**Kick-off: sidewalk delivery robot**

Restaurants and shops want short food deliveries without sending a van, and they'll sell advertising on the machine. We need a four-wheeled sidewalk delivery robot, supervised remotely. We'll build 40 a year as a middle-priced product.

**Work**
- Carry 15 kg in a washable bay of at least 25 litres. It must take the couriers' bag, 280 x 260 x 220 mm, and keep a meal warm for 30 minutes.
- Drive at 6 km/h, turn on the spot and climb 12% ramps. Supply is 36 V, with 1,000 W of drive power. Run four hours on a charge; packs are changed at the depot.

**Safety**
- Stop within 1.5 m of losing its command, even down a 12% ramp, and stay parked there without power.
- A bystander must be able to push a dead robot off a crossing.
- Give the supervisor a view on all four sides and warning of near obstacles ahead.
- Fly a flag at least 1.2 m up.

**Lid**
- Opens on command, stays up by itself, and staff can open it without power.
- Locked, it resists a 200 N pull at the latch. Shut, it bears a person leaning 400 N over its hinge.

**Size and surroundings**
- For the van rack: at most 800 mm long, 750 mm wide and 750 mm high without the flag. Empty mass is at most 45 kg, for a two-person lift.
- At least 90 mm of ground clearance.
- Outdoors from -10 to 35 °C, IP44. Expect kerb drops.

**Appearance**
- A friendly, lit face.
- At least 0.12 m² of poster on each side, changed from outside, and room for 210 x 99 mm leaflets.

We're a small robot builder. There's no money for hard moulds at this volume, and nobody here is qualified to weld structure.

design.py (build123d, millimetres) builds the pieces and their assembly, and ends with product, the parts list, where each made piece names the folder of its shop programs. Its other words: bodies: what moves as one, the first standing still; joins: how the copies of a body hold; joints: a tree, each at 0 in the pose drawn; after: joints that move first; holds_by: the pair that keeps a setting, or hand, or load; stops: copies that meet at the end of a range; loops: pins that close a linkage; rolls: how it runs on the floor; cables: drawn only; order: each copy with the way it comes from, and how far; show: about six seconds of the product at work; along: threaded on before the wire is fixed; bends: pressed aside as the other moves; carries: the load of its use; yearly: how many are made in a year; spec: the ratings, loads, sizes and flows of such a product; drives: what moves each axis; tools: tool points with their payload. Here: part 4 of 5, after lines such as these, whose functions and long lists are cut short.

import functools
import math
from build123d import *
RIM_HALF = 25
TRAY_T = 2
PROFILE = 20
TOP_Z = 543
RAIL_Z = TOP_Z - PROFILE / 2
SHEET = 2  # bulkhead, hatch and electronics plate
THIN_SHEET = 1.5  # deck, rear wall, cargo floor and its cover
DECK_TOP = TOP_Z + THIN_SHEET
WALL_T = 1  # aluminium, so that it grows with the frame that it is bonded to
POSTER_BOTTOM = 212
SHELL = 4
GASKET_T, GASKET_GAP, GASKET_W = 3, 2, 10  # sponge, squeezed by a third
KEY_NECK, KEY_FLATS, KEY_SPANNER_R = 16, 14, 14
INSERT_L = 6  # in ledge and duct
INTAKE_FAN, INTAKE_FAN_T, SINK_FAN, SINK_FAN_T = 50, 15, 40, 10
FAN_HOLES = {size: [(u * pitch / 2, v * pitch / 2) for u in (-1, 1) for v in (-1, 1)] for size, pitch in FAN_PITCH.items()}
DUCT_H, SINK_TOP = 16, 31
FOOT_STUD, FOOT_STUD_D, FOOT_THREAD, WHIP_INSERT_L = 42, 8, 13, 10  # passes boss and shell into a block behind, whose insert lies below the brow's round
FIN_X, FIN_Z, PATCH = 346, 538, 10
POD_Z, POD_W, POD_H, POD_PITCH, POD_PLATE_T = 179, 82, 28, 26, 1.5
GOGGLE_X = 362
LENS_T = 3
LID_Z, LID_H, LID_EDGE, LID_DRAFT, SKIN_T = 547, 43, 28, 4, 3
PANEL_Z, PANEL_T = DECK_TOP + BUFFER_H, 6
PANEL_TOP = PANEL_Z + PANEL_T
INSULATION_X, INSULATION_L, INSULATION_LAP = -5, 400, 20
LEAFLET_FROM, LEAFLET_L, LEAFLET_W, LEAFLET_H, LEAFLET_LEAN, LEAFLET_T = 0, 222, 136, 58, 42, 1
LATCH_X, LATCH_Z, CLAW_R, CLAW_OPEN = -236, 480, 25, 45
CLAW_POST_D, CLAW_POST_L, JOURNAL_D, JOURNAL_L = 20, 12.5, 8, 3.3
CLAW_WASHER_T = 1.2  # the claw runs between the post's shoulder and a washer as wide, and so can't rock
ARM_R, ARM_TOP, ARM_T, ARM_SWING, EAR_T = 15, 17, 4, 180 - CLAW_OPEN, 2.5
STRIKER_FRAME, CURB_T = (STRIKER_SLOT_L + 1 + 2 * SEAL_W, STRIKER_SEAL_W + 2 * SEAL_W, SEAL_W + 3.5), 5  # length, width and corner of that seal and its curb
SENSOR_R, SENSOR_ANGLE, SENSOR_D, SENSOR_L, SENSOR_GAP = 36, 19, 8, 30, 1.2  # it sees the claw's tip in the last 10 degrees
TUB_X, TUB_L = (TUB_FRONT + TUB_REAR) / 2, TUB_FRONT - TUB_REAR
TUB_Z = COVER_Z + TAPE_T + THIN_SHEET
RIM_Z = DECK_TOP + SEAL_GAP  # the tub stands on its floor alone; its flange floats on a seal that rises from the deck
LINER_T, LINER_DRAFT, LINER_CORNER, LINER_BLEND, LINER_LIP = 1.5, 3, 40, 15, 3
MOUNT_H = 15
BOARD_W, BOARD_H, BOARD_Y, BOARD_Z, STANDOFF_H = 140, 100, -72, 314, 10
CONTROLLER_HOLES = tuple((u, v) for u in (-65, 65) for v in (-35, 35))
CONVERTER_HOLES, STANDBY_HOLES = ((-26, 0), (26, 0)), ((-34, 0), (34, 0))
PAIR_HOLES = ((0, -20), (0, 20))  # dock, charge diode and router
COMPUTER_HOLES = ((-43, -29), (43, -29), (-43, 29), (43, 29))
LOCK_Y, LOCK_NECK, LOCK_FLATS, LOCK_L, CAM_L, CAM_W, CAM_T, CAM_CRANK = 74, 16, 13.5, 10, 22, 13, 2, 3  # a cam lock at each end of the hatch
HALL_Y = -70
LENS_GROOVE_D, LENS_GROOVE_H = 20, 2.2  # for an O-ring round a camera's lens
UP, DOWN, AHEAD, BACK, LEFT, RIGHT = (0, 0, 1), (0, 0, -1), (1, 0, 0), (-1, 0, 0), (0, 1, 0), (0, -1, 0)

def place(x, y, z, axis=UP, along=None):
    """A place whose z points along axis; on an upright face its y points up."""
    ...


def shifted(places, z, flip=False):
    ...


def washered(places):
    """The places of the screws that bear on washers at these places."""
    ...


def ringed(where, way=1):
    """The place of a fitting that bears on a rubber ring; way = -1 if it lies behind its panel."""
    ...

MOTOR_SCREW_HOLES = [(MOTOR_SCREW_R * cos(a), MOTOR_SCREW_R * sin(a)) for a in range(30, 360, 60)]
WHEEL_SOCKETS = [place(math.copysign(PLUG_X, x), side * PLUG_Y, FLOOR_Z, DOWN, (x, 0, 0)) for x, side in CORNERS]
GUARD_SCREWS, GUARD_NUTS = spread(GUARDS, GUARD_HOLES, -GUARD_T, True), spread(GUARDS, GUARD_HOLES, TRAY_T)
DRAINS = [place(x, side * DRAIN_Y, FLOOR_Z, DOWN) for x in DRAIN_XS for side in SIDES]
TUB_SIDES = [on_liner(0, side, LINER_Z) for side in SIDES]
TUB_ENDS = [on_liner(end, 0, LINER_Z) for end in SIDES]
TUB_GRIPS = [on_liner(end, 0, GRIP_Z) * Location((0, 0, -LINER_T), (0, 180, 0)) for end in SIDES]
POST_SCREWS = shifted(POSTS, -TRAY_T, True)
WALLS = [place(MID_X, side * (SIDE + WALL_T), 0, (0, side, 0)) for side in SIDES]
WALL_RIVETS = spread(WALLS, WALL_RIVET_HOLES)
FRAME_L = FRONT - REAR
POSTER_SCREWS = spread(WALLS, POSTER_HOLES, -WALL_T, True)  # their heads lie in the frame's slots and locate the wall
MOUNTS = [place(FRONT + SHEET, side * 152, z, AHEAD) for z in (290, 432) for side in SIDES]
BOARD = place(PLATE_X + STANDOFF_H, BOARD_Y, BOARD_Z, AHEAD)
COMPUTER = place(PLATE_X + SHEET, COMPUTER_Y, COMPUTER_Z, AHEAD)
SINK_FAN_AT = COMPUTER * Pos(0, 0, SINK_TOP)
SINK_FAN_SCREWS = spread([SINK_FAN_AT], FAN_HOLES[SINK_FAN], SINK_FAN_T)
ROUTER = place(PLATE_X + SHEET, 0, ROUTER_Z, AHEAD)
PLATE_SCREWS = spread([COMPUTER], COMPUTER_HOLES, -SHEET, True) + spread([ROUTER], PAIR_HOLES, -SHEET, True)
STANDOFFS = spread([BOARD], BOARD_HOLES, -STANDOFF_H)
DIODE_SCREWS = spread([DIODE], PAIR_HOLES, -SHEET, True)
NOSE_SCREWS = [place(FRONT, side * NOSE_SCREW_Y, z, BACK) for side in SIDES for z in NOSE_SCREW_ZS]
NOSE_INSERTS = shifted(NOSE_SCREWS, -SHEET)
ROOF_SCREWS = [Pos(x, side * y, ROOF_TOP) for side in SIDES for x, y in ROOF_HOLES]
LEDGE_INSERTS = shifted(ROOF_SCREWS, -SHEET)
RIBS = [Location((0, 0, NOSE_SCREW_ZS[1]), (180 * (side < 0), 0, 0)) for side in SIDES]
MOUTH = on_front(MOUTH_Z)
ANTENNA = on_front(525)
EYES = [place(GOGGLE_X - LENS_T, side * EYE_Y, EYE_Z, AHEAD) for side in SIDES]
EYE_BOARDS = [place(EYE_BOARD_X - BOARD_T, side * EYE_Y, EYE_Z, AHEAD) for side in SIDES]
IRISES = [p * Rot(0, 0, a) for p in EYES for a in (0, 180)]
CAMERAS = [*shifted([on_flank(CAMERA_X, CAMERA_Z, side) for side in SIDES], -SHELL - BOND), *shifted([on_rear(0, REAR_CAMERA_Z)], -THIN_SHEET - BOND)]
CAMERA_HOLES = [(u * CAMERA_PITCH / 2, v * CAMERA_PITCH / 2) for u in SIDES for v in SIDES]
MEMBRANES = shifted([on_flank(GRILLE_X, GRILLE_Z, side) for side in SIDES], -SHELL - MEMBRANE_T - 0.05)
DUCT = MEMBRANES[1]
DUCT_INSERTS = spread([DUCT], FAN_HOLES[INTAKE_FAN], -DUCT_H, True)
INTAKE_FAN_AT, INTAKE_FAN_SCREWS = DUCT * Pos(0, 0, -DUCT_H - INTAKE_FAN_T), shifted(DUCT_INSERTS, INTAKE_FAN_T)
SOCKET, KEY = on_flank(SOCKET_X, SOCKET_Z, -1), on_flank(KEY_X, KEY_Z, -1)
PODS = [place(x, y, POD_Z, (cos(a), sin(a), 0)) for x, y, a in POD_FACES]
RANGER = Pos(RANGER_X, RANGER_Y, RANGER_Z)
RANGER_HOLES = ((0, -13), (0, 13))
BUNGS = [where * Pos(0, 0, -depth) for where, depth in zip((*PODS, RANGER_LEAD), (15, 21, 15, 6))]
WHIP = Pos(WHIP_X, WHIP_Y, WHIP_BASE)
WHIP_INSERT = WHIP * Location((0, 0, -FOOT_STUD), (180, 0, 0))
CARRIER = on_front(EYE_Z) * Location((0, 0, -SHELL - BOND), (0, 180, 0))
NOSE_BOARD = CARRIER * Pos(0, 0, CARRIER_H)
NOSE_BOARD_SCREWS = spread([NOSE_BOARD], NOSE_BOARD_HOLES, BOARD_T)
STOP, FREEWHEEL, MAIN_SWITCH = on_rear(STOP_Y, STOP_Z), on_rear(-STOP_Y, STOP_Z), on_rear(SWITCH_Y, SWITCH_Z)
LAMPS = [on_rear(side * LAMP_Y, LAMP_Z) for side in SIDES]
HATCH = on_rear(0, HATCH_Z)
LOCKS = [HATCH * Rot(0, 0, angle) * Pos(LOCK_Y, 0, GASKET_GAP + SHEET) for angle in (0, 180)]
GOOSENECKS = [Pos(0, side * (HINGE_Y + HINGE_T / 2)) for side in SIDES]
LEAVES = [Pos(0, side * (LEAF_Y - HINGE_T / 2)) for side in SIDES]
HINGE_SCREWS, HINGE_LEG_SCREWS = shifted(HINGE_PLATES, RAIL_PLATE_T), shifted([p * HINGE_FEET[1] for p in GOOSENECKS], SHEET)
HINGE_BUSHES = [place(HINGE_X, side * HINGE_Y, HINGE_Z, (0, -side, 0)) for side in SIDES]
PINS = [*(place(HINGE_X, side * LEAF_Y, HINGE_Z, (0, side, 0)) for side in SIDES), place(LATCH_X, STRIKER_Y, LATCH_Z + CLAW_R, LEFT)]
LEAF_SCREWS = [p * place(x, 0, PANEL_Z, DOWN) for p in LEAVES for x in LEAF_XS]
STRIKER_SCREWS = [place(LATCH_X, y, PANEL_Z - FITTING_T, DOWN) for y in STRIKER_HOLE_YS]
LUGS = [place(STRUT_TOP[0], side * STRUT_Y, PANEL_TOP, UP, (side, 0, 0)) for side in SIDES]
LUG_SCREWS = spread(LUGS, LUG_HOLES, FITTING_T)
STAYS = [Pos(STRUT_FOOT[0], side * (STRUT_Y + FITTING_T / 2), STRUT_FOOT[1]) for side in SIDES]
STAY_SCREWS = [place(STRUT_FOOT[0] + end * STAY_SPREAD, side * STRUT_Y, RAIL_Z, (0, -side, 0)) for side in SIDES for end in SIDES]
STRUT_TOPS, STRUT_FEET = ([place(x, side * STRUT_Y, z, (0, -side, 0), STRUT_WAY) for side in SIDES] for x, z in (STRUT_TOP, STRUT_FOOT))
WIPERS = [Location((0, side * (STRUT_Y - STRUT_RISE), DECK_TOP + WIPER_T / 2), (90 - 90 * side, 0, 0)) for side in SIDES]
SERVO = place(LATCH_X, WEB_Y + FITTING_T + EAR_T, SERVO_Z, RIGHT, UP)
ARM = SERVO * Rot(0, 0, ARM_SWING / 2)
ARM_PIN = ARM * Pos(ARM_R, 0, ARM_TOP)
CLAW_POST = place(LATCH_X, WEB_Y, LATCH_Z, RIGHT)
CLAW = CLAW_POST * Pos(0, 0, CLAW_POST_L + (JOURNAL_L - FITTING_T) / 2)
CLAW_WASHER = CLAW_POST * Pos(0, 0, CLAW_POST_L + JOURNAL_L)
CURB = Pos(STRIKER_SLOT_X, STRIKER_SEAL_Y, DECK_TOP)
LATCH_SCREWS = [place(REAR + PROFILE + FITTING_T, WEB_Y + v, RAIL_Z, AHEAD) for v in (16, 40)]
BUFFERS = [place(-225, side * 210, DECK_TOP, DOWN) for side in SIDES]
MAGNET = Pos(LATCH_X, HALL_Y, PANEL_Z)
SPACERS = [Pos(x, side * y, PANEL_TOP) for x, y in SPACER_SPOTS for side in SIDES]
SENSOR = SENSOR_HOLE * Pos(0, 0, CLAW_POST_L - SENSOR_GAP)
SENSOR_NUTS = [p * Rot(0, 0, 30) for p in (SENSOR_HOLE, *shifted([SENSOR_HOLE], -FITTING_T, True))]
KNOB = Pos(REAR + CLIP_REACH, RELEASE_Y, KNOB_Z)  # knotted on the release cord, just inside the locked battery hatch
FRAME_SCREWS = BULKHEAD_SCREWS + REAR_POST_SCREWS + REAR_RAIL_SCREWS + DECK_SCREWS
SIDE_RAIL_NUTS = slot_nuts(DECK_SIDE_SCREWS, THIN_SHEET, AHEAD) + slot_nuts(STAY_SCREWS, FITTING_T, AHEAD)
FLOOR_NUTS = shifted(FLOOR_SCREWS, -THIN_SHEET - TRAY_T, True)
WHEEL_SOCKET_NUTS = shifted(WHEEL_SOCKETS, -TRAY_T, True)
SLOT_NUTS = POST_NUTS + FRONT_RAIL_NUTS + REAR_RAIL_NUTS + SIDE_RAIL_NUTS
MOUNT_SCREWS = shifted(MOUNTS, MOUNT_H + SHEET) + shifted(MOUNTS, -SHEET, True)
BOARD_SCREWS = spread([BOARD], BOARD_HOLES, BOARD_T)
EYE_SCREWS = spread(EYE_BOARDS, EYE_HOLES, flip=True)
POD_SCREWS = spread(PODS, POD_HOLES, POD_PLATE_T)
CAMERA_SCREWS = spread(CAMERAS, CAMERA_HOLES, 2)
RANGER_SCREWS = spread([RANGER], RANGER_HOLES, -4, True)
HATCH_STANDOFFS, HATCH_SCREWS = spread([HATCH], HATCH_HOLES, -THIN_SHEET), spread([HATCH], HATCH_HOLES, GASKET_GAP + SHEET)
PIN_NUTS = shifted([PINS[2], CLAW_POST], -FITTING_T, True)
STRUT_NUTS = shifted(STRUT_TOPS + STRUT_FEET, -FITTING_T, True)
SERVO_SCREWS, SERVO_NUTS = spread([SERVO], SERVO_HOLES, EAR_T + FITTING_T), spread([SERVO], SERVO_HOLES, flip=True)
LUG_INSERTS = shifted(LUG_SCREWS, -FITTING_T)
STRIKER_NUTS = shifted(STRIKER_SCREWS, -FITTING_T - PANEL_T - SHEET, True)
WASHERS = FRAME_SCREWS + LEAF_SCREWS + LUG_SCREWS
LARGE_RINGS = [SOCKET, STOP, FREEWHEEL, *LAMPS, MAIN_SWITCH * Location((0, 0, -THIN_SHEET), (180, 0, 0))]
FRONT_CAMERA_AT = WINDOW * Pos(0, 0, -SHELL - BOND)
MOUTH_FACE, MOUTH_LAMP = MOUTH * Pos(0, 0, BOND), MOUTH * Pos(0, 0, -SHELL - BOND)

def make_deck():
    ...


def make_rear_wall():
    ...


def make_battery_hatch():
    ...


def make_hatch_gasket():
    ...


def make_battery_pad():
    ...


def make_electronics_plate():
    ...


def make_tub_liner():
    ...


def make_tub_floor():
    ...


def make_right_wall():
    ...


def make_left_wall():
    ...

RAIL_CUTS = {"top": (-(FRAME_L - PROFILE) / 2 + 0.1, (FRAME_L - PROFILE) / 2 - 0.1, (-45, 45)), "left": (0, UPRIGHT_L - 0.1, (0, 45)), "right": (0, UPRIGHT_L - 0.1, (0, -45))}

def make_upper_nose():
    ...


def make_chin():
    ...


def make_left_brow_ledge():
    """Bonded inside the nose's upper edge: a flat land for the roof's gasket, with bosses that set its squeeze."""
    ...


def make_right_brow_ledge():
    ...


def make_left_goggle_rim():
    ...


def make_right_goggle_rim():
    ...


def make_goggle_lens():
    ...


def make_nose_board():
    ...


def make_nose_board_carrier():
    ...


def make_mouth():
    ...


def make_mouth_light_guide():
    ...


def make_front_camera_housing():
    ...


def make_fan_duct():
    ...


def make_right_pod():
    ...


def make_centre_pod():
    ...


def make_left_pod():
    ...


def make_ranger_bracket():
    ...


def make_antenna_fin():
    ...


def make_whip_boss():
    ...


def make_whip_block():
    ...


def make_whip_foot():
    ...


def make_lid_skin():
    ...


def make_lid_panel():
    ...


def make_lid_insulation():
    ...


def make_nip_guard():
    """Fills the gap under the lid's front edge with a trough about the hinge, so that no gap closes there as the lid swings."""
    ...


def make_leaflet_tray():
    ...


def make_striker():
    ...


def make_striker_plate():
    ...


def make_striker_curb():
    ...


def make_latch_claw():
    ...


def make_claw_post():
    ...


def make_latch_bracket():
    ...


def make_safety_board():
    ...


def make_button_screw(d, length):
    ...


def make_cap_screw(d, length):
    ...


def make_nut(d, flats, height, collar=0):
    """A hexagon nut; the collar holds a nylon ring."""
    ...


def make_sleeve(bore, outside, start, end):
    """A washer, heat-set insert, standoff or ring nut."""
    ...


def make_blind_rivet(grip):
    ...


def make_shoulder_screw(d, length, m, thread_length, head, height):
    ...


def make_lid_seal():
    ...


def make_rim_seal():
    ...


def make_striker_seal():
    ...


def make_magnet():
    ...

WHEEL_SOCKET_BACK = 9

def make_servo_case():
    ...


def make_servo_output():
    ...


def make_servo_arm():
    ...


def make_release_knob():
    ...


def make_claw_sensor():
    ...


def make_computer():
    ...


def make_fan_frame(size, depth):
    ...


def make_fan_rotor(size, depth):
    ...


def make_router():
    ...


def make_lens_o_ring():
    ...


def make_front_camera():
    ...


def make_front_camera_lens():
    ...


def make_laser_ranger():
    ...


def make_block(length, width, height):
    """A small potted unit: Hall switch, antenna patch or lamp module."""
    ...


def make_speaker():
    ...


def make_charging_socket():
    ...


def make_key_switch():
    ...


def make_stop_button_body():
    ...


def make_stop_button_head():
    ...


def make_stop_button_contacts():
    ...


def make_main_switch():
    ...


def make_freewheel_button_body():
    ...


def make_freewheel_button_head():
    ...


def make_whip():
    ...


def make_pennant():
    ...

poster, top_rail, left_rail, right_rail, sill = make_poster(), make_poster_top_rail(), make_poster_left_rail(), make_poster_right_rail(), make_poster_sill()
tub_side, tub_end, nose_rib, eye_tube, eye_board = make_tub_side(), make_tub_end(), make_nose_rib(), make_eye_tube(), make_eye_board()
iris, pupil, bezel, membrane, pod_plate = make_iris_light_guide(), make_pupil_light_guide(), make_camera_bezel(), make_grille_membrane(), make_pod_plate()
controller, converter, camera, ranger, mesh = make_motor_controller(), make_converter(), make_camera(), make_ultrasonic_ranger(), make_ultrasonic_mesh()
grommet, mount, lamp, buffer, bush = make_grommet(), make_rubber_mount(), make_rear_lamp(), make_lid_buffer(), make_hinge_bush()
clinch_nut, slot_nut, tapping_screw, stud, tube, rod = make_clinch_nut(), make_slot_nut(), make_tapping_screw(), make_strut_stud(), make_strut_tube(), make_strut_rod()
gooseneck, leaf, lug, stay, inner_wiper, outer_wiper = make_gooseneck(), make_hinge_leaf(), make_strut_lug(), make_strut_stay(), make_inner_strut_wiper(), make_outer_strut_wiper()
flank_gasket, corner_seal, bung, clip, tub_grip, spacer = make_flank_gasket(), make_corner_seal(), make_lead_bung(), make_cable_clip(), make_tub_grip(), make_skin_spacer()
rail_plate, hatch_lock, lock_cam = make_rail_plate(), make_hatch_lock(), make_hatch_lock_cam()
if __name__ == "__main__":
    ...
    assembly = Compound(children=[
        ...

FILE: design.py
        *[p * make_button_screw(4, 8) for p in DIODE_SCREWS],  # Diode screw
        *[p * mount for p in MOUNTS],  # Rubber mount
        *[p * make_button_screw(4, 6) for p in MOUNT_SCREWS],  # Mount screw
        Location() * make_electronics_plate(),  # Electronics plate-1
        COMPUTER * make_computer(),  # Computer-1
        SINK_FAN_AT * make_fan_frame(SINK_FAN, SINK_FAN_T),  # Sink fan frame-1
        SINK_FAN_AT * make_fan_rotor(SINK_FAN, SINK_FAN_T),  # Sink fan rotor-1
        *[p * make_button_screw(3, 16) for p in SINK_FAN_SCREWS],  # Sink fan screw
        ROUTER * make_router(),  # Router-1
        *[p * make_button_screw(4, 8) for p in PLATE_SCREWS],  # Plate screw
        *[p * make_sleeve(3, 4.2, 0, STANDOFF_H) for p in STANDOFFS],  # Standoff
        BOARD * make_safety_board(),  # Safety board-1
        *[p * make_button_screw(3, 6) for p in BOARD_SCREWS],  # Board screw
        WALLS[0] * make_right_wall(),  # Right wall-1
        WALLS[1] * make_left_wall(),  # Left wall-1
        *[p * make_blind_rivet(WALL_T + TRAY_T) for p in WALL_RIVETS],  # Wall rivet
        *[p * poster for p in WALLS],  # Poster
        *[p * Pos(0, RAIL_Z) * top_rail for p in WALLS],  # Poster top rail
        *[p * Pos((PROFILE - FRAME_L) / 2, POSTER_BOTTOM) * Rot(0, 0, 90) * left_rail for p in WALLS],  # Poster left rail
        *[p * Pos((FRAME_L - PROFILE) / 2, POSTER_BOTTOM) * Rot(0, 0, 90) * right_rail for p in WALLS],  # Poster right rail
        *[p * Pos(0, POSTER_BOTTOM) * sill for p in WALLS],  # Poster sill
        *[p * tapping_screw for p in POSTER_SCREWS],  # Poster screw
        Location() * make_upper_nose(),  # Upper nose-1
        Location() * make_chin(),  # Chin-1
        *[p * nose_rib for p in RIBS],  # Nose rib
        *[p * make_sleeve(4, 5, -8, 0) for p in NOSE_INSERTS],  # Nose insert
        *[p * make_button_screw(4, 10) for p in NOSE_SCREWS],  # Nose screw
        Location() * make_right_brow_ledge(),  # Right brow ledge-1
        Location() * make_left_brow_ledge(),  # Left brow ledge-1
        *[p * make_sleeve(3, 4, -INSERT_L, 0) for p in LEDGE_INSERTS],  # Ledge insert
        *[p * make_button_screw(3, 8) for p in ROOF_SCREWS],  # Roof screw
        Location() * make_right_goggle_rim(),  # Right goggle rim-1
        Location() * make_left_goggle_rim(),  # Left goggle rim-1
        place(GOGGLE_X - LENS_T, 0, 0, AHEAD) * make_goggle_lens(),  # Goggle lens-1
        *[p * iris for p in IRISES],  # Iris light guide
        *[p * pupil for p in EYES],  # Pupil light guide
        *[p * eye_tube for p in EYES],  # Eye tube
        *[p * eye_board for p in EYE_BOARDS],  # Eye board
        *[p * tapping_screw for p in EYE_SCREWS],  # Eye screw
        CARRIER * make_nose_board_carrier(),  # Nose board carrier-1
        NOSE_BOARD * make_nose_board(),  # Nose board-1
        *[p * tapping_screw for p in NOSE_BOARD_SCREWS],  # Nose board screw
        MOUTH_FACE * make_mouth(),  # Mouth-1
        MOUTH_FACE * make_mouth_light_guide(),  # Mouth light guide-1
        MOUTH_LAMP * make_block(30, 18, 6),  # Mouth lamp-1
        FRONT_CAMERA_AT * make_front_camera_housing(),  # Front camera housing-1
        FRONT_CAMERA_AT * make_front_camera(),  # Front camera-1
        FRONT_CAMERA_AT * make_front_camera_lens(),  # Front camera lens-1
        *[p * bezel for p in CAMERAS],  # Camera bezel
        *[p * camera for p in CAMERAS],  # Camera
        *[p * make_lens_o_ring() for p in shifted(CAMERAS, LENS_GROOVE_H / 2 - 2)],  # Lens O-ring
        *[p * make_cap_screw(2, 8) for p in CAMERA_SCREWS],  # Camera screw
        *[p * membrane for p in MEMBRANES],  # Grille membrane
        MEMBRANES[0] * make_speaker(),  # Speaker-1
        DUCT * make_fan_duct(),  # Fan duct-1
        *[p * make_sleeve(4, 5, -INSERT_L, 0) for p in DUCT_INSERTS],  # Duct insert
        INTAKE_FAN_AT * make_fan_frame(INTAKE_FAN, INTAKE_FAN_T),  # Intake fan frame-1
        INTAKE_FAN_AT * make_fan_rotor(INTAKE_FAN, INTAKE_FAN_T),  # Intake fan rotor-1
        *[p * make_button_screw(4, 20) for p in INTAKE_FAN_SCREWS],  # Intake fan screw
        ringed(SOCKET) * make_charging_socket(),  # Charging socket-1
        SOCKET * make_sleeve(22, 28, -SHELL - 4, -SHELL),  # Charging socket nut-1
        ringed(KEY) * make_key_switch(),  # Key switch-1
        KEY * Location((0, 0, -SHELL - 3), (0, 0, 30)) * make_nut(KEY_NECK, 19, 3),  # Key switch nut-1
        *[p * bung for p in BUNGS],  # Lead bung
        Location() * make_right_pod(),  # Right pod-1
        Location() * make_centre_pod(),  # Centre pod-1
        Location() * make_left_pod(),  # Left pod-1
        *[p * pod_plate for p in PODS],  # Pod plate
        *[p * ranger for p in PODS],  # Ultrasonic ranger
        *[p * Pos(k * POD_PITCH, 0) * mesh for p in PODS for k in (-1, 0, 1)],  # Ultrasonic mesh
        *[p * tapping_screw for p in POD_SCREWS],  # Pod screw
        Location() * make_ranger_bracket(),  # Ranger bracket-1
        RANGER * make_laser_ranger(),  # Laser ranger-1
        *[p * make_cap_screw(3, 8) for p in RANGER_SCREWS],  # Ranger screw
        Location() * make_antenna_fin(),  # Antenna fin-1
        ANTENNA * Pos(0, 0, 4.5) * make_block(PATCH, PATCH, 4),  # Satellite antenna-1
        Location() * make_whip_boss(),  # Whip boss-1
        Location() * make_whip_block(),  # Whip block-1
        WHIP_INSERT * make_sleeve(FOOT_STUD_D, FOOT_STUD_D + 1, -WHIP_INSERT_L, 0),  # Whip insert-1
        WHIP * make_whip_foot(),  # Whip foot-1
        WHIP * make_whip(),  # Whip-1
        WHIP * make_pennant(),  # Pennant-1
        Location() * make_tub_liner(),  # Tub liner-1
        Pos(TUB_X, 0, TUB_Z) * make_tub_floor(),  # Tub floor-1
        *[p * tub_side for p in TUB_SIDES],  # Tub side
        *[p * tub_end for p in TUB_ENDS],  # Tub end
        *[p * tub_grip for p in TUB_GRIPS],  # Tub grip
        Location() * make_deck(),  # Deck-1
        Pos(TUB_X, 0, DECK_TOP) * make_rim_seal(),  # Rim seal-1
        Pos(TUB_X, 0, RIM_Z + LINER_T) * make_lid_seal(),  # Lid seal-1
        CURB * make_striker_curb(),  # Striker curb-1
        CURB * Pos(0, 0, CURB_T) * make_striker_seal(),  # Striker seal-1
        *[p * inner_wiper for p in WIPERS],  # Inner strut wiper
        *[p * outer_wiper for p in WIPERS],  # Outer strut wiper
        *[p * buffer for p in BUFFERS],  # Lid buffer
        Pos(LATCH_X, HALL_Y, TOP_Z) * make_block(20, 14, 6),  # Lid switch-1
        *[p * gooseneck for p in GOOSENECKS],  # Gooseneck
        *[p * make_button_screw(5, 35) for p in HINGE_SCREWS],  # Hinge screw
        *[p * make_button_screw(5, 12) for p in HINGE_LEG_SCREWS],  # Hinge leg screw
        Location() * make_nip_guard(),  # Nip guard-1
        *[p * bush for p in HINGE_BUSHES],  # Hinge bush
        Location() * make_lid_panel(),  # Lid panel-1
        Location() * make_lid_skin(),  # Lid skin-1
        *[p * spacer for p in SPACERS],  # Skin spacer
        Pos(INSULATION_X, 0, PANEL_TOP) * make_lid_insulation(),  # Lid insulation-1
        MAGNET * make_magnet(),  # Lid magnet-1
        Pos(LEAFLET_FROM, 0, LID_Z + LID_H) * make_leaflet_tray(),  # Leaflet tray-1
        *[p * leaf for p in LEAVES],  # Hinge leaf
        *[p * make_button_screw(4, 12) for p in washered(LEAF_SCREWS)],  # Leaf screw
        Location() * make_striker(),  # Striker-1
        Pos(0, 0, PANEL_TOP) * make_striker_plate(),  # Striker plate-1
        *[p * clinch_nut for p in STRIKER_NUTS],  # Striker nut
        *[p * make_button_screw(4, 14) for p in STRIKER_SCREWS],  # Striker screw
        *[p * make_shoulder_screw(6, 12, 5, 9.5, 10, 4.5) for p in PINS],  # Shoulder screw
        *[p * make_nut(5, 8, 4.7, 1.5) for p in PIN_NUTS],  # Pin nut
        *[p * lug for p in LUGS],  # Strut lug
        *[p * make_sleeve(4, 5, -PANEL_T, 0) for p in LUG_INSERTS],  # Lug insert
        *[p * make_button_screw(4, 8) for p in washered(LUG_SCREWS)],  # Lug screw
        *[p * stay for p in STAYS],  # Strut stay
        *[p * make_button_screw(4, 8) for p in STAY_SCREWS],  # Stay screw
        *[p * stud for p in STRUT_TOPS + STRUT_FEET],  # Gas spring stud
        *[p * tube for p in STRUT_TOPS],  # Gas spring tube
        *[p * rod for p in STRUT_FEET],  # Gas spring rod
        *[p * make_nut(6, 10, 5.2, 1.8) for p in STRUT_NUTS],  # Stud nut
        Location() * make_latch_bracket(),  # Latch bracket-1
        *[p * make_button_screw(4, 8) for p in LATCH_SCREWS],  # Latch screw
        SERVO * make_servo_case(),  # Latch servo case-1
        ARM * make_servo_output(),  # Latch servo output-1
        ARM * make_servo_arm(),  # Latch servo arm-1
        ARM_PIN * make_shoulder_screw(4, 6, 3, ARM_T, 6, 3),  # Arm pin-1
        *[p * make_button_screw(3, 10) for p in SERVO_SCREWS],  # Servo screw
        *[p * make_nut(3, 5.5, 2.4, 1.6) for p in SERVO_NUTS],  # Servo nut
        CLAW_POST * make_claw_post(),  # Claw post-1
        CLAW * make_latch_claw(),  # Latch claw-1
        CLAW_WASHER * make_sleeve(5.3, CLAW_POST_D, 0, CLAW_WASHER_T),  # Claw washer-1
        CLAW_WASHER * Pos(0, 0, CLAW_WASHER_T) * make_button_screw(5, 30),  # Claw screw-1
        SENSOR * make_claw_sensor(),  # Claw sensor-1
        *[p * make_nut(SENSOR_D, 13, 3) for p in SENSOR_NUTS],  # Sensor nut
        KNOB * make_release_knob(),  # Release knob-1
        Location() * make_rear_wall(),  # Rear wall-1

        ringed(STOP) * make_stop_button_body(),  # Stop button body-1
        ringed(STOP) * make_stop_button_head(),  # Stop button head-1
        ringed(STOP) * make_stop_button_contacts(),  # Stop button contacts-1
        STOP * Pos(0, 0, SHEET - THIN_SHEET) * make_sleeve(22, 29, -SHEET - 6, -SHEET),  # Stop button nut-1
        ringed(FREEWHEEL) * make_freewheel_button_body(),  # Freewheel button body-1
        ringed(FREEWHEEL) * make_freewheel_button_head(),  # Freewheel button head-1
        FREEWHEEL * Pos(0, 0, -THIN_SHEET - 3) * make_nut(22, 25, 3),  # Freewheel button nut-1
        ringed(MAIN_SWITCH, -1) * make_main_switch(),  # Main switch-1
        MAIN_SWITCH * make_sleeve(22, 29, 0, 5),  # Main switch nut-1
        *[ringed(p) * lamp for p in LAMPS],  # Rear lamp
        *[p * make_sleeve(22, 29, -THIN_SHEET - 5, -THIN_SHEET) for p in LAMPS],  # Rear lamp nut
        *[p * make_sleeve(4, 7.1, 0, THIN_SHEET + GASKET_GAP) for p in HATCH_STANDOFFS],  # Hatch standoff
        HATCH * make_hatch_gasket(),  # Hatch gasket-1
        HATCH * Pos(0, 0, GASKET_GAP) * make_battery_hatch(),  # Battery hatch-1
        HATCH * Location((0, 0, GASKET_GAP), (180, 0, 0)) * make_battery_pad(),  # Battery pad-1
        *[p * make_button_screw(4, 6) for p in HATCH_SCREWS],  # Hatch screw
        *[ringed(p) * hatch_lock for p in LOCKS],  # Hatch lock
        *[ringed(p) * lock_cam for p in LOCKS],  # Hatch lock cam
        *[p * make_nut(LOCK_NECK, 19, 2.5) for p in shifted(LOCKS, -SHEET, True)],  # Hatch lock nut
    ])


# ---------------------------------------------------------------- bill of materials

ALLOY, EXTRUDED, STAINLESS = "aluminium 5052-H32", "aluminium 6063-T6", "stainless steel 304"
WHITE, WHITE_PAINT, BLACK, SMOKE, GLOW = "#f1f0ec plastic", "#f1f0ec paint", "black plastic", "#2b3a45 plastic", "#a9d6ee plastic"
WHEEL = ("set of four 10 inch single-sided hub motor wheels 36 V 250 W, brushless, Hall sensors, 6203 bearings, pneumatic tyres, "
         "each with a built-in spring-applied brake of 5 N m, coil 12 V 10 W with suppressor")
GAS_SPRING = "gas spring 6/15, stroke 150, length 365, 100 N, ball sockets"
HOBBY_SERVO = "standard-size hobby servo with aluminium arm, 5 V 2 A, metal gears, 1 N m"
WHEEL_CONNECTOR = "keyed motor connector M16, 3 x 20 A and 7 signal poles, IP67, panel socket with nut and angled plug"
CLAW_SENSOR = "inductive proximity sensor M8 x 1, flush, 10 to 30 V, range 3 on all metals (factor 1), NPN open collector, with two nuts"
STOP_BUTTON = "emergency stop button 22 mm, 40 mm head, twist release, 2 NC"
PUSH_BUTTON = "momentary push button 22 mm, two changeover contacts 24 V 5 A, stainless, IP65"
BATTERY_SWITCH = "key-operated battery main switch 48 V 63 A, cylinder lock, key free in both positions, 22 mm neck with two flats, IP65"
CAM_LOCK = "cam lock 16 x 10, cranked cam 22, keyed alike, sealed, IP65"
LARGE_FAN, SMALL_FAN = "fan 50 x 15, 12 V 1.4 W, 21 m3/h, ball bearings, IP55", "fan 40 x 10, 5 V 0.9 W, 11 m3/h, ball bearings"
CHARGING_SOCKET = "charging socket 42 V 5 A, 2 poles and an inhibit pin, with sprung cap, IP65"
KEY_SWITCH = "key switch 16 mm with two flats, 24 V 1 A, stainless"
USB_CAMERA = "USB wide-angle camera 5 V 2 W, 80 x 20, IP67"
SONAR = "ultrasonic ranging module 5 V 0.2 W, three 16 mm transducers, serial output"
REAR_LAMP = "signal lamp 22 mm, LED, 12 V 0.3 W, red, IP65, screw terminals"
D_SEAL = "self-adhesive hollow D seal 9 x 6, sponge EPDM, 40 N/m at 25%, ends bonded"
SEALANT = "polyurethane adhesive sealant, white"
FLAG = "safety flag, 6 mm glass-fibre whip with pennant"


def thread(d, pitch, start, end, male=False, holes=((0, 0),)):
    return [{"male": male, "d": d, "pitch": pitch, "from": [u, v, start], "to": [u, v, end]} for u, v in holes]


def unit(name, material, finish, grams, threads=()):
    return {"bought": name, "material": material, "finish": finish, "grams": grams, **({"threads": threads} if threads else {})}


def tapped(holes):
    return thread(4, 0.7, 0, 7, holes=holes)


MADE = {  # material, finish and the pieces made of it
    (ALLOY, WHITE_PAINT): ("Chassis tray", "Bulkhead", "Rear wall", "Battery hatch", "Leaflet tray", "Right wall", "Left wall"),
    (ALLOY, "aluminium"): ("Cable guard", "Battery cradle", "Cargo floor", "Floor cover", "Deck", "Electronics plate", "Pod plate", "Latch bracket", "Striker plate",
                           "Strut lug", "Strut stay"),
    (EXTRUDED, "aluminium"): ("Cross member", "Post", "Side rail", "Cross rail", "Poster top rail", "Poster left rail", "Poster right rail", "Poster sill"),
    ("aluminium 6061-T6", "aluminium"): ("Axle seat", "Clamp plate", "Gooseneck", "Hinge leaf"),
    ("brass C360", "brass"): ("Claw post",),
    (STAINLESS, "stainless steel"): ("Striker", "Latch claw", "Rail plate"),
    ("stainless steel 303", "stainless steel"): ("Whip foot",),
    ("ASA", WHITE): ("Upper nose", "Chin"),
    ("ASA", "#1272d0 plastic"): ("Lid skin",),
    ("ABS", WHITE): ("Lid panel", "Tub liner", "Striker curb"),
    ("PA12", WHITE): ("Wheel cover", "Nose rib", "Right goggle rim", "Left goggle rim", "Eye tube", "Front camera housing", "Camera bezel",
                      "Right pod", "Centre pod", "Left pod", "Ranger bracket", "Antenna fin", "Whip boss", "Whip block", "Nose board carrier",
                      "Battery guide", "Tub grip", "Skin spacer", "Right brow ledge", "Left brow ledge", "Fan duct", "Nip guard"),
    ("resin", "#fbf3f1 plastic"): ("Pupil light guide",),
    ("acrylic", SMOKE): ("Goggle lens", "Mouth"),
    ("acrylic", GLOW): ("Iris light guide", "Mouth light guide"),
    ("PET", "#26252b plastic"): ("Poster",),
    ("fabric", "#55585c fabric"): ("Grille membrane",),
    ("foam", "#8d9094 foam"): ("Tub floor", "Tub side", "Tub end", "Lid insulation", "Cradle rest"),  # rigid closed-cell board, EPP of 60 g/l, 0.3 N/mm2 at 10%
    ("foam", "#3c3d40 foam"): ("Battery pad", "Hatch gasket"),  # these and the next are soft EPDM sponge
    ("foam", "#c9c9c6 foam"): ("Roof gasket", "Sill gasket", "Flank gasket"),
    ("rubber EPDM", "black rubber"): ("Inner strut wiper", "Outer strut wiper"),
    ("FR4", "green"): ("Safety board", "Nose board", "Eye board")}
STANDARD = {  # standard part and the pieces that are it; each machine screw without a lock nut takes thread-locking sealant
    "ISO4762 M2x8": ("Camera screw",), "ISO4762 M3x8": ("Ranger screw",), "ISO4762 M6x16": ("Seat screw",), "ISO4762 M8x25": ("Clamp screw",),
    "ISO7380 M3x6": ("Board screw",), "ISO7380 M3x8": ("Roof screw",), "ISO7380 M3x10": ("Servo screw",), "ISO7380 M3x16": ("Sink fan screw",),
    "ISO7380 M4x6": ("Mount screw", "Hatch screw"),
    "ISO7380 M4x8": ("Tray screw", "Guard screw", "Floor screw", "Cover screw", "Plate screw", "Diode screw", "Stay screw", "Bracket screw", "Frame screw",
                     "Latch screw", "Lug screw"),
    "ISO7380 M4x10": ("Cradle screw", "Nose screw"), "ISO7380 M4x12": ("Leaf screw",), "ISO7380 M4x14": ("Striker screw",), "ISO7380 M4x20": ("Intake fan screw",),
    "ISO7380 M5x12": ("Post screw", "Hinge leg screw"), "ISO7380 M5x30": ("Claw screw",), "ISO7380 M5x35": ("Corner screw", "Hinge screw"),
    "TAPPING 2.2x6.5": ("Eye screw", "Pod screw", "Nose board screw", "Poster screw"), "ISO7089 M4": ("Washer",), "ISO2338 6x12": ("Seat dowel",),
    "ISO10511 M3": ("Servo nut",), "ISO7040 M5": ("Pin nut",), "ISO7040 M6": ("Stud nut",),
    "CLINCH M4": ("Floor nut", "Guard nut", "Cradle nut", "Cover nut", "Striker nut"), "STANDOFF M3x10": ("Standoff",), "STANDOFF M4x3.5": ("Hatch standoff",),
    "INSERT M3x6": ("Ledge insert",), "INSERT M4x6": ("Lug insert", "Duct insert"), "INSERT M4x8": ("Nose insert",), "INSERT M8x10": ("Whip insert",),
    "MAGNET 10x4": ("Lid magnet",), "ORING 17x1.5": ("Lens O-ring",)}
UNITS = {
    "Axle": unit(WHEEL, "steel", "blackened steel", 170),
    "Stator core": unit(WHEEL, "electrical steel", "steel", 620),
    "Stator winding": unit(WHEEL, "copper", "copper", 260),
    "Hall sensor board": unit(WHEEL, "FR4", "green plastic", 9),
    "Brake magnet": unit(WHEEL, "steel and copper", "zinc steel", 330),
    "Brake armature": unit(WHEEL, "steel", "zinc steel", 95),
    "Brake plate": unit(WHEEL, "steel", "zinc steel", 66),
    "Brake disc": unit(WHEEL, "phenolic friction lining", "#4a4038 plastic", 18),
    "Bearing inner ring": unit(WHEEL, "bearing steel", "steel", 22),
    "Bearing outer ring": unit(WHEEL, "bearing steel", "steel", 43),
    "Rotor rim": unit(WHEEL, "aluminium", "#1d1d1f paint", 620, thread(4, 0.7, -RIM_HALF, 10 - RIM_HALF, holes=MOTOR_SCREW_HOLES)),
    "Magnet ring": unit(WHEEL, "steel and neodymium", "nickel", 420),
    "Motor cover": unit(WHEEL, "aluminium", "#3a3a3d paint", 170),
    "Motor O-ring": unit(WHEEL, "rubber NBR", "black rubber", 1),
    "Axle seal": unit(WHEEL, "rubber NBR", "black rubber", 5),
    "Motor screw": unit(WHEEL, "steel", "blackened steel", 1.4, thread(4, 0.7, 0, -10, True)),
    "Tyre": unit(WHEEL, "rubber", "#2e2d2c rubber", 750),
    "Tyre valve": unit(WHEEL, "brass", "black plastic", 8),
    "Wheel socket": unit(WHEEL_CONNECTOR, "PA6", BLACK, 10, thread(16, 1.5, 0, -WHEEL_SOCKET_BACK, True)),
    "Wheel socket nut": unit(WHEEL_CONNECTOR, "PA6", BLACK, 0.7, thread(16, 1.5, 0, 4)),
    "Wheel plug": unit(WHEEL_CONNECTOR, "PA6", BLACK, 16),
    "Drain valve": {**unit("push-in rubber duckbill drain grommet for a 10 mm hole, 2 mm panel", "rubber EPDM", "black rubber", 0.6), "flexible": True},
    "Motor controller": unit("dual brushless motor controller 36 V, 2 x 20 A, Hall inputs, RS-485, enable input, IP65, coasts when disabled", "aluminium", "aluminium", 420, tapped(CONTROLLER_HOLES)),
    "Converter 12 V": unit("DC-DC converter 36 V to 12 V 8 A, potted", "aluminium", "aluminium", 130, tapped(CONVERTER_HOLES)),
    "Converter 5 V": unit("DC-DC converter 36 V to 5 V 10 A, potted", "aluminium", "aluminium", 110, tapped(CONVERTER_HOLES)),
    "Battery": unit("lithium-ion battery pack 36 V 14 Ah 500 Wh, 40 A, with handle, BMS protection and thermistor", "ABS", BLACK, 3300),
    "Standby pack": unit("lithium-ion standby pack 12 V 1 Ah, 5 A, with BMS protection, thermistor and built-in charger for 12 V", "ABS", BLACK, 110, tapped(STANDBY_HOLES)),
    "Battery dock": unit("battery blade connector 60 V 40 A, 4 poles, with two guide pins", "PA6", BLACK, 45),
    "Fuse block": unit("fuse block 58 V with negative bus, blade fuses 40 A and 3 x 5 A", "PBT", BLACK, 120),
    "Contactor": unit("sealed DC contactor 48 V 80 A with precharge resistor and mirror contact, coil 12 V 3 W", "PBT", BLACK, 150),
    "Charge diode": unit("ideal diode module 60 V 10 A, potted, keyed plugs", "aluminium", "aluminium", 45, tapped(PAIR_HOLES)),
    "Computer": unit("embedded GPU computer 5 V 15 W with heat sink, IMU, USB and Ethernet", "aluminium", "#2a2b2e paint", 240,
                     tapped(COMPUTER_HOLES) + thread(3, 0.5, SINK_TOP, SINK_TOP - 8, holes=FAN_HOLES[SINK_FAN])),
    "Sink fan frame": unit(SMALL_FAN, "PBT", BLACK, 10),
    "Sink fan rotor": unit(SMALL_FAN, "PBT", BLACK, 7),
    "Intake fan frame": unit(LARGE_FAN, "PBT", BLACK, 19),
    "Intake fan rotor": unit(LARGE_FAN, "PBT", BLACK, 13),
    "Router": unit("LTE router 12 V 4 W with Wi-Fi and satellite receiver", "aluminium", "#4a4d52 paint", 160, tapped(PAIR_HOLES)),
    "Grommet": {**unit("push-in rubber grommet for a 25 mm hole, 25 x 19, 2 mm panel", "rubber", "black rubber", 2.5), "flexible": True},
    "Rubber mount": unit("rubber buffer mount 15 x 15 M4, two tapped holes", "rubber", "black rubber", 7, thread(4, 0.7, 0, 5) + thread(4, 0.7, MOUNT_H, MOUNT_H - 5)),
    "Slot nut": unit("T-slot nut M4 for slot 5, with sprung ball, steel", "mild steel", "zinc steel", 2.4, thread(4, 0.7, 0.8, -3.7)),
    "Corner bracket": unit("die-cast corner bracket 20 x 20 x 17 for slot profile", "aluminium", "aluminium", 7),
    "Cradle rivet": {**unit("blind rivet 4 x 8, dome, aluminium, grip 3 to 5", "aluminium", "aluminium", 0.7), "set": True},
    "Guide rivet": {**unit("blind rivet 4 x 10, dome, aluminium, grip 5 to 6.5", "aluminium", "aluminium", 0.8), "set": True},
    "Wall rivet": {**unit("blind rivet 4 x 8, dome, aluminium, grip 3 to 5", "aluminium", WHITE_PAINT, 0.7), "set": True},
    "Mouth lamp": unit("LED module 12 V 0.5 W, potted, self-adhesive", "PC", WHITE, 4),
    "Front camera": unit(USB_CAMERA, "aluminium", "#d9d6cf paint", 45),
    "Front camera lens": unit(USB_CAMERA, "glass", "#17120f plastic", 3),
    "Camera": unit("USB board camera 5 V 1 W, 32 x 32, sealed fisheye lens", "FR4", "#6d5644 plastic", 16, thread(2, 0.4, -2, -8, holes=CAMERA_HOLES)),
    "Speaker": unit("small loudspeaker 40 x 5.5, 32 ohm, 0.5 W, polyester cone", "PET", BLACK, 12),
    "Charging socket": unit(CHARGING_SOCKET, "PA6", WHITE, 24, thread(22, 1.5, 0, -14, True)),
    "Charging socket nut": unit(CHARGING_SOCKET, "PA6", WHITE, 2, thread(22, 1.5, -SHELL, -SHELL - 4)),
    "Key switch": unit(KEY_SWITCH, "stainless steel", "stainless steel", 38, thread(KEY_NECK, 1, 0, -14, True)),
    "Key switch nut": unit(KEY_SWITCH, "brass", "nickel", 3, thread(KEY_NECK, 1, 0, 3)),
    "Ultrasonic ranger": unit(SONAR, "aluminium", "aluminium", 16),
    "Ultrasonic mesh": unit(SONAR, "stainless steel", "#4b4a4c paint", 0.2),
    "Laser ranger": unit("time-of-flight laser range sensor 5 V 0.4 W, 8 m, serial output", "PC", BLACK, 10, thread(3, 0.5, 0, 6, holes=RANGER_HOLES)),
    "Satellite antenna": unit("GNSS patch antenna 10 x 10, active, 3 V", "ceramic", "#c9b99a plastic", 4),
    "Whip": unit(FLAG, "glass fibre", "#1a1413 plastic", 45),
    "Pennant": unit(FLAG, "fabric", "#f26a1b fabric", 6),
    "Lid buffer": unit("self-adhesive rubber foot 20 x 10.5", "rubber", "black rubber", 3),
    "Lid seal": unit(D_SEAL, "rubber EPDM", "black rubber", 32),
    "Rim seal": unit(D_SEAL, "rubber EPDM", "black rubber", 32),
    "Cover tape": unit("non-setting butyl sealant tape 12 x 1", "butyl rubber", "grey rubber", 24),
    "Striker seal": unit("self-adhesive hollow D seal 9 x 8, sponge EPDM, 40 N/m at 25%, corners bonded", "rubber EPDM", "black rubber", 5),
    "Corner seal": unit(SEALANT, "polyurethane rubber", "#f1f0ec rubber", 0.3),
    "Roof seal": unit(SEALANT, "polyurethane rubber", "#f1f0ec rubber", 12),
    "Small sealing ring": unit("flat sealing ring 16 x 20 x 1, EPDM", "rubber EPDM", "black rubber", 0.15),
    "Large sealing ring": unit("flat sealing ring 22 x 29 x 1, EPDM", "rubber EPDM", "black rubber", 0.35),
    "Lead bung": unit("slit rubber cable bung for a 12 mm hole and a 3 mm lead", "rubber EPDM", "black rubber", 1),
    "Cable clip": unit("self-adhesive stand-off twist lock for a 16 mm bundle, nylon", "PA6", BLACK, 1.5),
    "Lid switch": unit("Hall proximity switch 5 V, potted, self-adhesive", "PA6", BLACK, 4),
    "Claw sensor": unit(CLAW_SENSOR, "stainless steel", "stainless steel", 10, thread(SENSOR_D, 1, 0, -SENSOR_L, True)),
    "Sensor nut": unit(CLAW_SENSOR, "stainless steel", "stainless steel", 2.3, thread(SENSOR_D, 1, 0, 3)),
    "Claw washer": unit("penny washer M5, 5.3 x 20 x 1.2, stainless", "stainless steel", "stainless steel", 2.8),
    "Release knob": unit("cord ball 20 mm for a 1.5 mm pull cord", "PP", "red plastic", 3.7),
    "Hinge bush": unit("flanged plain bush 6 x 8 x 10, flange 12, plastic", "filled pa6 with solid lubricant", "dark grey plastic", 0.4),
    "Shoulder screw": unit("shoulder screw 6 x 12, M5, ISO 7379, stainless", "stainless steel", "stainless steel", 6.4, thread(5, 0.8, 0, -9.5, True)),
    "Arm pin": unit("precision shoulder screw 4 x 6, thread M3 4 long, stainless", "stainless steel", "stainless steel", 1.4, thread(3, 0.5, 0, -ARM_T, True)),
    "Gas spring stud": unit(GAS_SPRING, "zinc steel", "zinc steel", 6, thread(6, 1, 0, -10, True)),
    "Gas spring tube": unit(GAS_SPRING, "mild steel S235", "black paint", 90),
    "Gas spring rod": unit(GAS_SPRING, "steel C35", "chrome", 47),
    "Latch servo case": unit(HOBBY_SERVO, "PA6", BLACK, 52),
    "Latch servo output": unit(HOBBY_SERVO, "brass", "brass", 1.2),
    "Latch servo arm": unit(HOBBY_SERVO, "aluminium", "aluminium", 3, thread(3, 0.5, ARM_TOP, ARM_TOP - ARM_T, holes=[(ARM_R, 0)])),
    "Stop button body": unit(STOP_BUTTON, "PA6", "yellow plastic", 14, thread(22, 1.5, 0, -13, True)),
    "Stop button head": unit(STOP_BUTTON, "PA6", "red plastic", 14),
    "Stop button contacts": unit(STOP_BUTTON, "PA6", "grey plastic", 28),
    "Stop button nut": unit(STOP_BUTTON, "PA6", "grey plastic", 4, thread(22, 1.5, -SHEET, -SHEET - 6)),
    "Freewheel button body": unit(PUSH_BUTTON, "stainless steel", "stainless steel", 32, thread(22, 1, 0, -16, True)),
    "Freewheel button head": unit(PUSH_BUTTON, "stainless steel", "stainless steel", 5),
    "Freewheel button nut": unit(PUSH_BUTTON, "brass", "nickel", 4, thread(22, 1, 0, 3)),
    "Main switch": unit(BATTERY_SWITCH, "PBT", BLACK, 130, thread(22, 1.5, -THIN_SHEET, 10, True)),
    "Main switch nut": unit(BATTERY_SWITCH, "brass", "nickel", 11, thread(22, 1.5, 0, 5)),
    "Hatch lock": unit(CAM_LOCK, "zinc", "chrome", 16, thread(LOCK_NECK, 1, 0, -LOCK_L, True)),
    "Hatch lock cam": unit(CAM_LOCK, "mild steel", "zinc steel", 7),
    "Hatch lock nut": unit(CAM_LOCK, "brass", "nickel", 2.2, thread(LOCK_NECK, 1, 0, 2.5)),
    "Rear lamp": unit(REAR_LAMP, "PC", "red plastic", 16, thread(22, 1.5, 0, -14, True)),
    "Rear lamp nut": unit(REAR_LAMP, "PA6", BLACK, 2, thread(22, 1.5, -THIN_SHEET, -THIN_SHEET - 5))}
PIECES = {**{name: {"folder": name.lower().replace(" ", "_"), "material": material, "finish": finish} for (material, finish), names in MADE.items() for name in names},
          **{name: {"bought": part} for part, names in STANDARD.items() for name in names}, **UNITS}
PIECES["Whip foot"]["threads"] = thread(FOOT_STUD_D, 1.25, FOOT_THREAD - FOOT_STUD, -FOOT_STUD, True)


# ---------------------------------------------------------------- bodies and joins


def first(*names):
    return [f"{name}-1" for name in names]


def copies(name, count, start=1):
    return [f"{name}-{k}" for k in range(start, start + count)]


def joined(how, base, *others):
    return [[other, base, how] for other in others]


HANDS = ("right", "left")
WHEELS = ("front right wheel", "front left wheel", "rear right wheel", "rear left wheel")


def rotor_of(k):
    single = ("Rotor rim", "Magnet ring", "Motor cover", "Motor O-ring", "Axle seal", "Tyre", "Tyre valve", "Brake disc")
    return [*(f"{name}-{k}" for name in single), *copies("Bearing outer ring", 2, 2 * k - 1), *copies("Motor screw", 6, 6 * k - 5)]


def stator_of(k):
    single = ("Axle", "Stator core", "Stator winding", "Hall sensor board", "Brake magnet", "Brake armature", "Brake plate")
    return [*(f"{name}-{k}" for name in single), *copies("Bearing inner ring", 2, 2 * k - 1)]


BODIES = {
    "chassis": first("Chassis tray"),
    **{wheel: [*rotor_of(k), f"Wheel cover-{k}"] for k, wheel in enumerate(WHEELS, 1)},
    "lid": [*first("Lid panel", "Lid skin", "Lid insulation", "Lid magnet", "Leaflet tray", "Striker", "Striker plate", "Pin nut"),
            *(copy for name in ("Hinge leaf", "Strut lug", "Gas spring stud", "Stud nut", "Striker nut", "Striker screw") for copy in copies(name, 2)),
            *copies("Leaf screw", 6), *copies("Shoulder screw", 3), *copies("Lug insert", 4), *copies("Lug screw", 4), *copies("Skin spacer", 4),
            *copies("Washer", len(WASHERS) - len(FRAME_SCREWS), len(FRAME_SCREWS) + 1)],
    **{f"{hand} strut {part}": [f"Gas spring {part}-{k}"] for k, hand in enumerate(HANDS, 1) for part in ("tube", "rod")},
    "servo arm": first("Latch servo output", "Latch servo arm", "Arm pin"),
    "claw": first("Latch claw")}

JOINS = [
    *joined("press", "Chassis tray-1", *copies("Floor nut", 4), *copies("Guard nut", 8)),
    *joined("press", "Battery cradle-1", *copies("Cradle nut", 6)),
    *joined("press", "Cargo floor-1", *copies("Cover nut", 4)),
    *([f"Seat dowel-{k}", f"Axle seat-{(k + 1) // 2}", "press"] for k in range(1, 9)),
    *joined("press", "Rear wall-1", *copies("Hatch standoff", 6)),
    *joined("press", "Electronics plate-1", *copies("Standoff", 4)),
    *joined("press", "Striker plate-1", *copies("Striker nut", 2)),
    *joined("press", "Lid panel-1", *copies("Lug insert", 4)),  # these and the next six lines' knurled inserts are melted in
    *joined("press", "Nose rib-1", *copies("Nose insert", 3)),
    *joined("press", "Nose rib-2", *copies("Nose insert", 3, 4)),
    *joined("press", "Whip block-1", "Whip insert-1"),
    *joined("press", "Right brow ledge-1", *copies("Ledge insert", 3)),
    *joined("press", "Left brow ledge-1", *copies("Ledge insert", 3, 4)),
    *joined("press", "Fan duct-1", *copies("Duct insert", 4)),
    *joined("press", "Latch servo output-1", "Latch servo arm-1"),  # on a spline, with the servo's own screw
    *joined("press", "Chin-1", *copies("Lead bung", 4)),
    *([f"Hinge bush-{k}", f"Gooseneck-{k}", "press"] for k in (1, 2)),
    *([f"Wheel cover-{k}", f"Rotor rim-{k}", "snap"] for k in range(1, 5)),
    *joined("glue", "Right wall-1", "Poster sill-1", "Chassis tray-1", "Post-1", "Post-3", "Side rail-1", "Deck-1", "Bulkhead-1", "Rear wall-1", "Corner seal-1", "Corner seal-3"),
    *joined("glue", "Left wall-1", "Poster sill-2", "Chassis tray-1", "Post-2", "Post-4", "Side rail-2", "Deck-1", "Bulkhead-1", "Rear wall-1", "Corner seal-2", "Corner seal-4"),
    *([f"Poster {rail} rail-{k}", f"{hand} wall-1", "glue"] for k, hand in enumerate(("Right", "Left"), 1) for rail in RAIL_CUTS),
    *([f"Poster-{k}", f"Poster sill-{k}", "rests"] for k in (1, 2)),
    *joined("glue", "Rear wall-1", "Chassis tray-1", "Post-3", "Post-4", *copies("Side rail", 2), "Cross rail-2", "Deck-1", "Camera bezel-3", "Hatch gasket-1",
            *copies("Cable clip", 4, 5)),
    *joined("glue", "Bulkhead-1", "Chassis tray-1", "Post-1", "Post-2", *copies("Side rail", 2), "Cross rail-1", "Nip guard-1", *copies("Flank gasket", 2)),
    *joined("glue", "Roof seal-1", "Bulkhead-1", "Cross rail-1", *copies("Side rail", 2), *first("Right wall", "Left wall")),
    *joined("glue", "Deck-1", *copies("Side rail", 2), *copies("Cross rail", 2), *copies("Lid buffer", 2), *first("Lid switch", "Striker curb", "Rim seal"),
            *copies("Inner strut wiper", 2), *copies("Outer strut wiper", 2), *copies("Rail plate", 4)),
    *joined("glue", "Striker curb-1", "Striker seal-1"),
    *joined("glue", "Cargo floor-1", "Cover tape-1"),
    *joined("glue", "Chassis tray-1", *copies("Corner seal", 4), "Sill gasket-1", "Cradle rest-1"),
    *joined("glue", "Battery cradle-1", *copies("Cable clip", 4)),
    *joined("glue", "Upper nose-1", "Chin-1", *copies("Nose rib", 2), *copies("Camera bezel", 2), *copies("Grille membrane", 2), *first("Right brow ledge", "Left brow ledge", "Fan duct"),
            *first("Right goggle rim", "Left goggle rim", "Front camera housing", "Antenna fin", "Whip boss", "Whip block", "Nose board carrier")),
    *joined("glue", "Roof gasket-1", *first("Right brow ledge", "Left brow ledge")),
    *joined("glue", "Chin-1", *copies("Nose rib", 2), *first("Mouth", "Mouth light guide", "Mouth lamp", "Right pod", "Centre pod", "Left pod", "Ranger bracket")),
    *joined("glue", "Goggle lens-1", *first("Right goggle rim", "Left goggle rim"), *copies("Iris light guide", 4), *copies("Pupil light guide", 2), *copies("Eye tube", 2)),
    *joined("glue", "Right goggle rim-1", "Left goggle rim-1"),
    *joined("glue", "Front camera housing-1", "Front camera-1"),
    *joined("glue", "Grille membrane-1", "Speaker-1"),
    *([f"Ultrasonic ranger-{k}", f"Pod plate-{k}", "glue"] for k in range(1, 4)),
    *joined("glue", "Antenna fin-1", "Satellite antenna-1"),
    *joined("glue", "Whip foot-1", "Whip-1"),
    *joined("glue", "Tub liner-1", *first("Tub floor", "Lid seal"), *copies("Tub side", 2), *copies("Tub end", 2), *copies("Tub grip", 2)),
    ["Tub floor-1", "Floor cover-1", "rests"],
    *joined("glue", "Lid panel-1", *first("Lid skin", "Lid insulation", "Lid magnet", "Striker plate"), *copies("Hinge leaf", 2), *copies("Skin spacer", 4)),
    *joined("glue", "Lid skin-1", "Leaflet tray-1", *copies("Skin spacer", 4)),
    *joined("glue", "Battery hatch-1", "Battery pad-1")]


# ---------------------------------------------------------------- order of assembly


def put(names, way=UP, travel=60):
    return {"put": [names] if isinstance(names, str) else names, "from": list(way), "travel": travel}


def fit(name, places, travel=30, start=1, way=1):
    """The steps that bring copies in along their own axes; way = -1 brings them from behind."""
    steps = {}
    for k, where in enumerate(places, start):
        steps.setdefault(tuple(round(way * v, 5) + 0.0 for v in where.z_axis.direction), []).append(f"{name}-{k}")
    return [put(names, axis, travel) for axis, names in steps.items()]


def steer(names, *moves):
    """A step of several straight moves, each (way, length), from the place outward."""
    return {"put": [names] if isinstance(names, str) else names, "path": [[round(v * length, 2) for v in way] for way, length in moves]}


def group(name, steps, *moves):
    return [{"group": name, "steps": steps}, steer(f"@{name}", *moves) if isinstance(moves[1], tuple) else put(f"@{name}", *moves)]


def base(name):
    return {"put": [name]}


def out_of(where, way=1):
    return tuple(round(way * v, 5) for v in where.z_axis.direction)


def slid_in(nuts, way, travel):
    """Slot nuts that slide in from a profile's end."""
    return put([f"Slot nut-{SLOT_NUTS.index(nut) + 1}" for nut in nuts], way, travel)


def washers(places):
    return fit("Washer", places, 12, WASHERS.index(places[0]) + 1)


def frame_screws(places):
    return [*washers(places), *fit("Frame screw", places, 12, FRAME_SCREWS.index(places[0]) + 1)]


def rail_with_strut(k, side):
    """A side rail with its nuts, and the stay and gas spring that hang from it."""
    out, inward = (0, side, 0), (0, -side, 0)
    steps = [base(f"Side rail-{k}"), slid_in([nut for nut in SIDE_RAIL_NUTS if nut.position.Y * side > 0], AHEAD, 400), put(f"Strut stay-{k}", inward, 20),
             put(copies("Stay screw", 2, 2 * k - 1), inward, 20),
             put([f"Gas spring stud-{k}", f"Gas spring stud-{k + 2}", f"Gas spring tube-{k}", f"Gas spring rod-{k}"], inward), put(f"Stud nut-{k + 2}", out, 12)]
    return group(f"side rail {k}", steps, UP, 130)


def into_frame(name, places, start=1):
    """The steps that bring copies in through the frame's open ends, and then along their own axes."""
    return [steer(f"{name}-{k}", (out_of(where), 25), (AHEAD if where.position.X > 0 else BACK, 90)) for k, where in enumerate(places, start)]


def poster_wall(k, name, side):
    """A side wall, which gets its poster and frame on the bench."""
    out = (0, side, 0)
    steps = [base(name), put(f"Poster sill-{k}", out), put(f"Poster-{k}", UP, 330), *(put(f"Poster {rail} rail-{k}", out) for rail in RAIL_CUTS),
             put(copies("Poster screw", 6, 6 * k - 5), (0, -side, 0), 15)]
    return [*group(f"wall {k}", steps, out, 60), *fit("Wall rivet", WALL_RIVETS[4 * k - 4:4 * k], start=4 * k - 3)]


def camera_in_bezel(k):
    where = CAMERAS[k - 1]
    steps = [base(f"Camera bezel-{k}"), put(f"Lens O-ring-{k}", out_of(where, -1), 10), put(f"Camera-{k}", out_of(where, -1), 20),
             put(copies("Camera screw", 4, 4 * k - 3), out_of(where), 12)]
    return group(f"camera {k}", steps, (out_of(where, -1), 30), (BACK if k < 3 else AHEAD, 80))


def pod(k, name):
    way = out_of(PODS[k - 1])
    plate = [base(f"Pod plate-{k}"), put([f"Ultrasonic ranger-{k}", *copies("Ultrasonic mesh", 3, 3 * k - 2)], out_of(PODS[k - 1], -1), 15)]
    return [put(name, way, 40), *group(f"pod {k}", plate, way, 15), put(copies("Pod screw", 4, 4 * k - 3), way, 12)]


NOSE_STEPS = [
    base("Upper nose-1"), put("Chin-1", DOWN),
    *camera_in_bezel(1), *camera_in_bezel(2), *fit("Grille membrane", MEMBRANES, 15, way=-1), steer("Speaker-1", (out_of(MEMBRANES[0], -1), 15), (BACK, 80)),
    *group("intake", [base("Fan duct-1"), *fit("Duct insert", DUCT_INSERTS), put(first("Intake fan frame", "Intake fan rotor"), out_of(DUCT, -1)),
                      *fit("Intake fan screw", INTAKE_FAN_SCREWS)], (out_of(DUCT, -1), 15), (BACK, 80)),
    put("Large sealing ring-1", out_of(SOCKET), 10), put("Charging socket-1", out_of(SOCKET), 30), put("Charging socket nut-1", out_of(SOCKET, -1), 30),
    put("Small sealing ring-5", out_of(KEY), 10), put("Key switch-1", out_of(KEY), 30), put("Key switch nut-1", out_of(KEY, -1), 30),
    *(step for k in (1, 2) for step in group(f"rib {k}", [base(f"Nose rib-{k}"), put(copies("Nose insert", 3, 3 * k - 2), BACK, 12)], BACK, 20)),
    *group("front camera", [base("Front camera housing-1"), put(first("Front camera", "Front camera lens"), AHEAD, 25)], BACK, 30),
    *group("goggles", [base("Goggle lens-1"), put(copies("Iris light guide", 4), BACK), put(copies("Pupil light guide", 2), BACK), put(copies("Eye tube", 2), BACK),
                       put(copies("Eye board", 2), BACK), put(copies("Eye screw", 4), BACK), put("Right goggle rim-1", BACK),
                       put("Left goggle rim-1", BACK)], AHEAD, 50),
    put("Mouth-1", out_of(MOUTH)), put("Mouth light guide-1", out_of(MOUTH)), put("Mouth lamp-1", out_of(MOUTH, -1), 20),
    *fit("Lead bung", BUNGS, 15), *pod(1, "Right pod-1"), *pod(2, "Centre pod-1"), *pod(3, "Left pod-1"),
    *group("laser", [base("Ranger bracket-1"), put("Laser ranger-1"), put(copies("Ranger screw", 2), DOWN, 40)], AHEAD, 50),
    *group("fin", [base("Antenna fin-1"), put("Satellite antenna-1", out_of(ANTENNA, -1), 15)], UP, 30),
    put("Whip boss-1", AHEAD, 30), *group("whip block", [base("Whip block-1"), put("Whip insert-1", DOWN)], BACK, 110),
    *group("nose board", [base("Nose board carrier-1"), put("Nose board-1", out_of(NOSE_BOARD)), *fit("Nose board screw", NOSE_BOARD_SCREWS)], BACK, 120),
    *(step for k, hand in enumerate(("Right", "Left")) for step in group(f"ledge {k + 1}", [base(f"{hand} brow ledge-1"), put(copies("Ledge insert", 3, 3 * k + 1))], BACK, 110)),
    put("Roof gasket-1")]

LID_STEPS = [
    base("Lid panel-1"), put(copies("Lug insert", 4)), put("Lid magnet-1"), put(copies("Hinge leaf", 2)), *washers(LEAF_SCREWS), *fit("Leaf screw", LEAF_SCREWS, 20),
    *group("striker plate", [base("Striker plate-1"), put(copies("Striker nut", 2))], UP, 20),
    put("Striker-1", DOWN), *fit("Striker screw", STRIKER_SCREWS, 20), put("Shoulder screw-3", LEFT, 15), put("Pin nut-1", RIGHT, 12), put("Lid insulation-1"),
    put(copies("Skin spacer", 4))]

LATCH_STEPS = [
    base("Latch bracket-1"), put(first("Latch servo case", "Latch servo output"), LEFT, 25), *fit("Servo screw", SERVO_SCREWS), *fit("Servo nut", SERVO_NUTS),
    put("Latch servo arm-1", RIGHT, 15), put("Claw sensor-1", LEFT), *fit("Sensor nut", SENSOR_NUTS)]

REAR_STEPS = [
    base("Rear wall-1"), put(copies("Hatch standoff", 6), AHEAD), put("Hatch gasket-1", BACK), put(copies("Cable clip", 4, 5), AHEAD),
    *camera_in_bezel(3), *fit("Large sealing ring", LARGE_RINGS[1:], start=2), put(copies("Rear lamp", 2), BACK), put(copies("Rear lamp nut", 2), AHEAD),
    put(first("Stop button body", "Stop button head"), BACK), put("Stop button nut-1", AHEAD), put("Stop button contacts-1", AHEAD),
    put(first("Freewheel button body", "Freewheel button head"), BACK), put("Freewheel button nut-1", AHEAD), put("Main switch-1", AHEAD), put("Main switch nut-1", BACK),
    *group("hatch", [base("Battery hatch-1"), *fit("Small sealing ring", LOCKS, start=6), *fit("Hatch lock", LOCKS), *fit("Hatch lock nut", LOCKS, way=-1),
                     put("Battery pad-1", AHEAD)], BACK, 30),
    *fit("Hatch screw", HATCH_SCREWS), *fit("Hatch lock cam", LOCKS, way=-1)]

ORDER = [
    base("Chassis tray-1"), *fit("Floor nut", FLOOR_NUTS), *fit("Guard nut", GUARD_NUTS), *fit("Drain valve", DRAINS),
    *fit("Small sealing ring", WHEEL_SOCKETS), *fit("Wheel socket", WHEEL_SOCKETS), *fit("Wheel socket nut", WHEEL_SOCKET_NUTS),
    steer("Cross member-1", (UP, 5), (AHEAD, 130)), steer("Cross member-2", (UP, 5), (BACK, 110)), put(copies("Post", 4), UP, 120), *fit("Post screw", POST_SCREWS, 15),
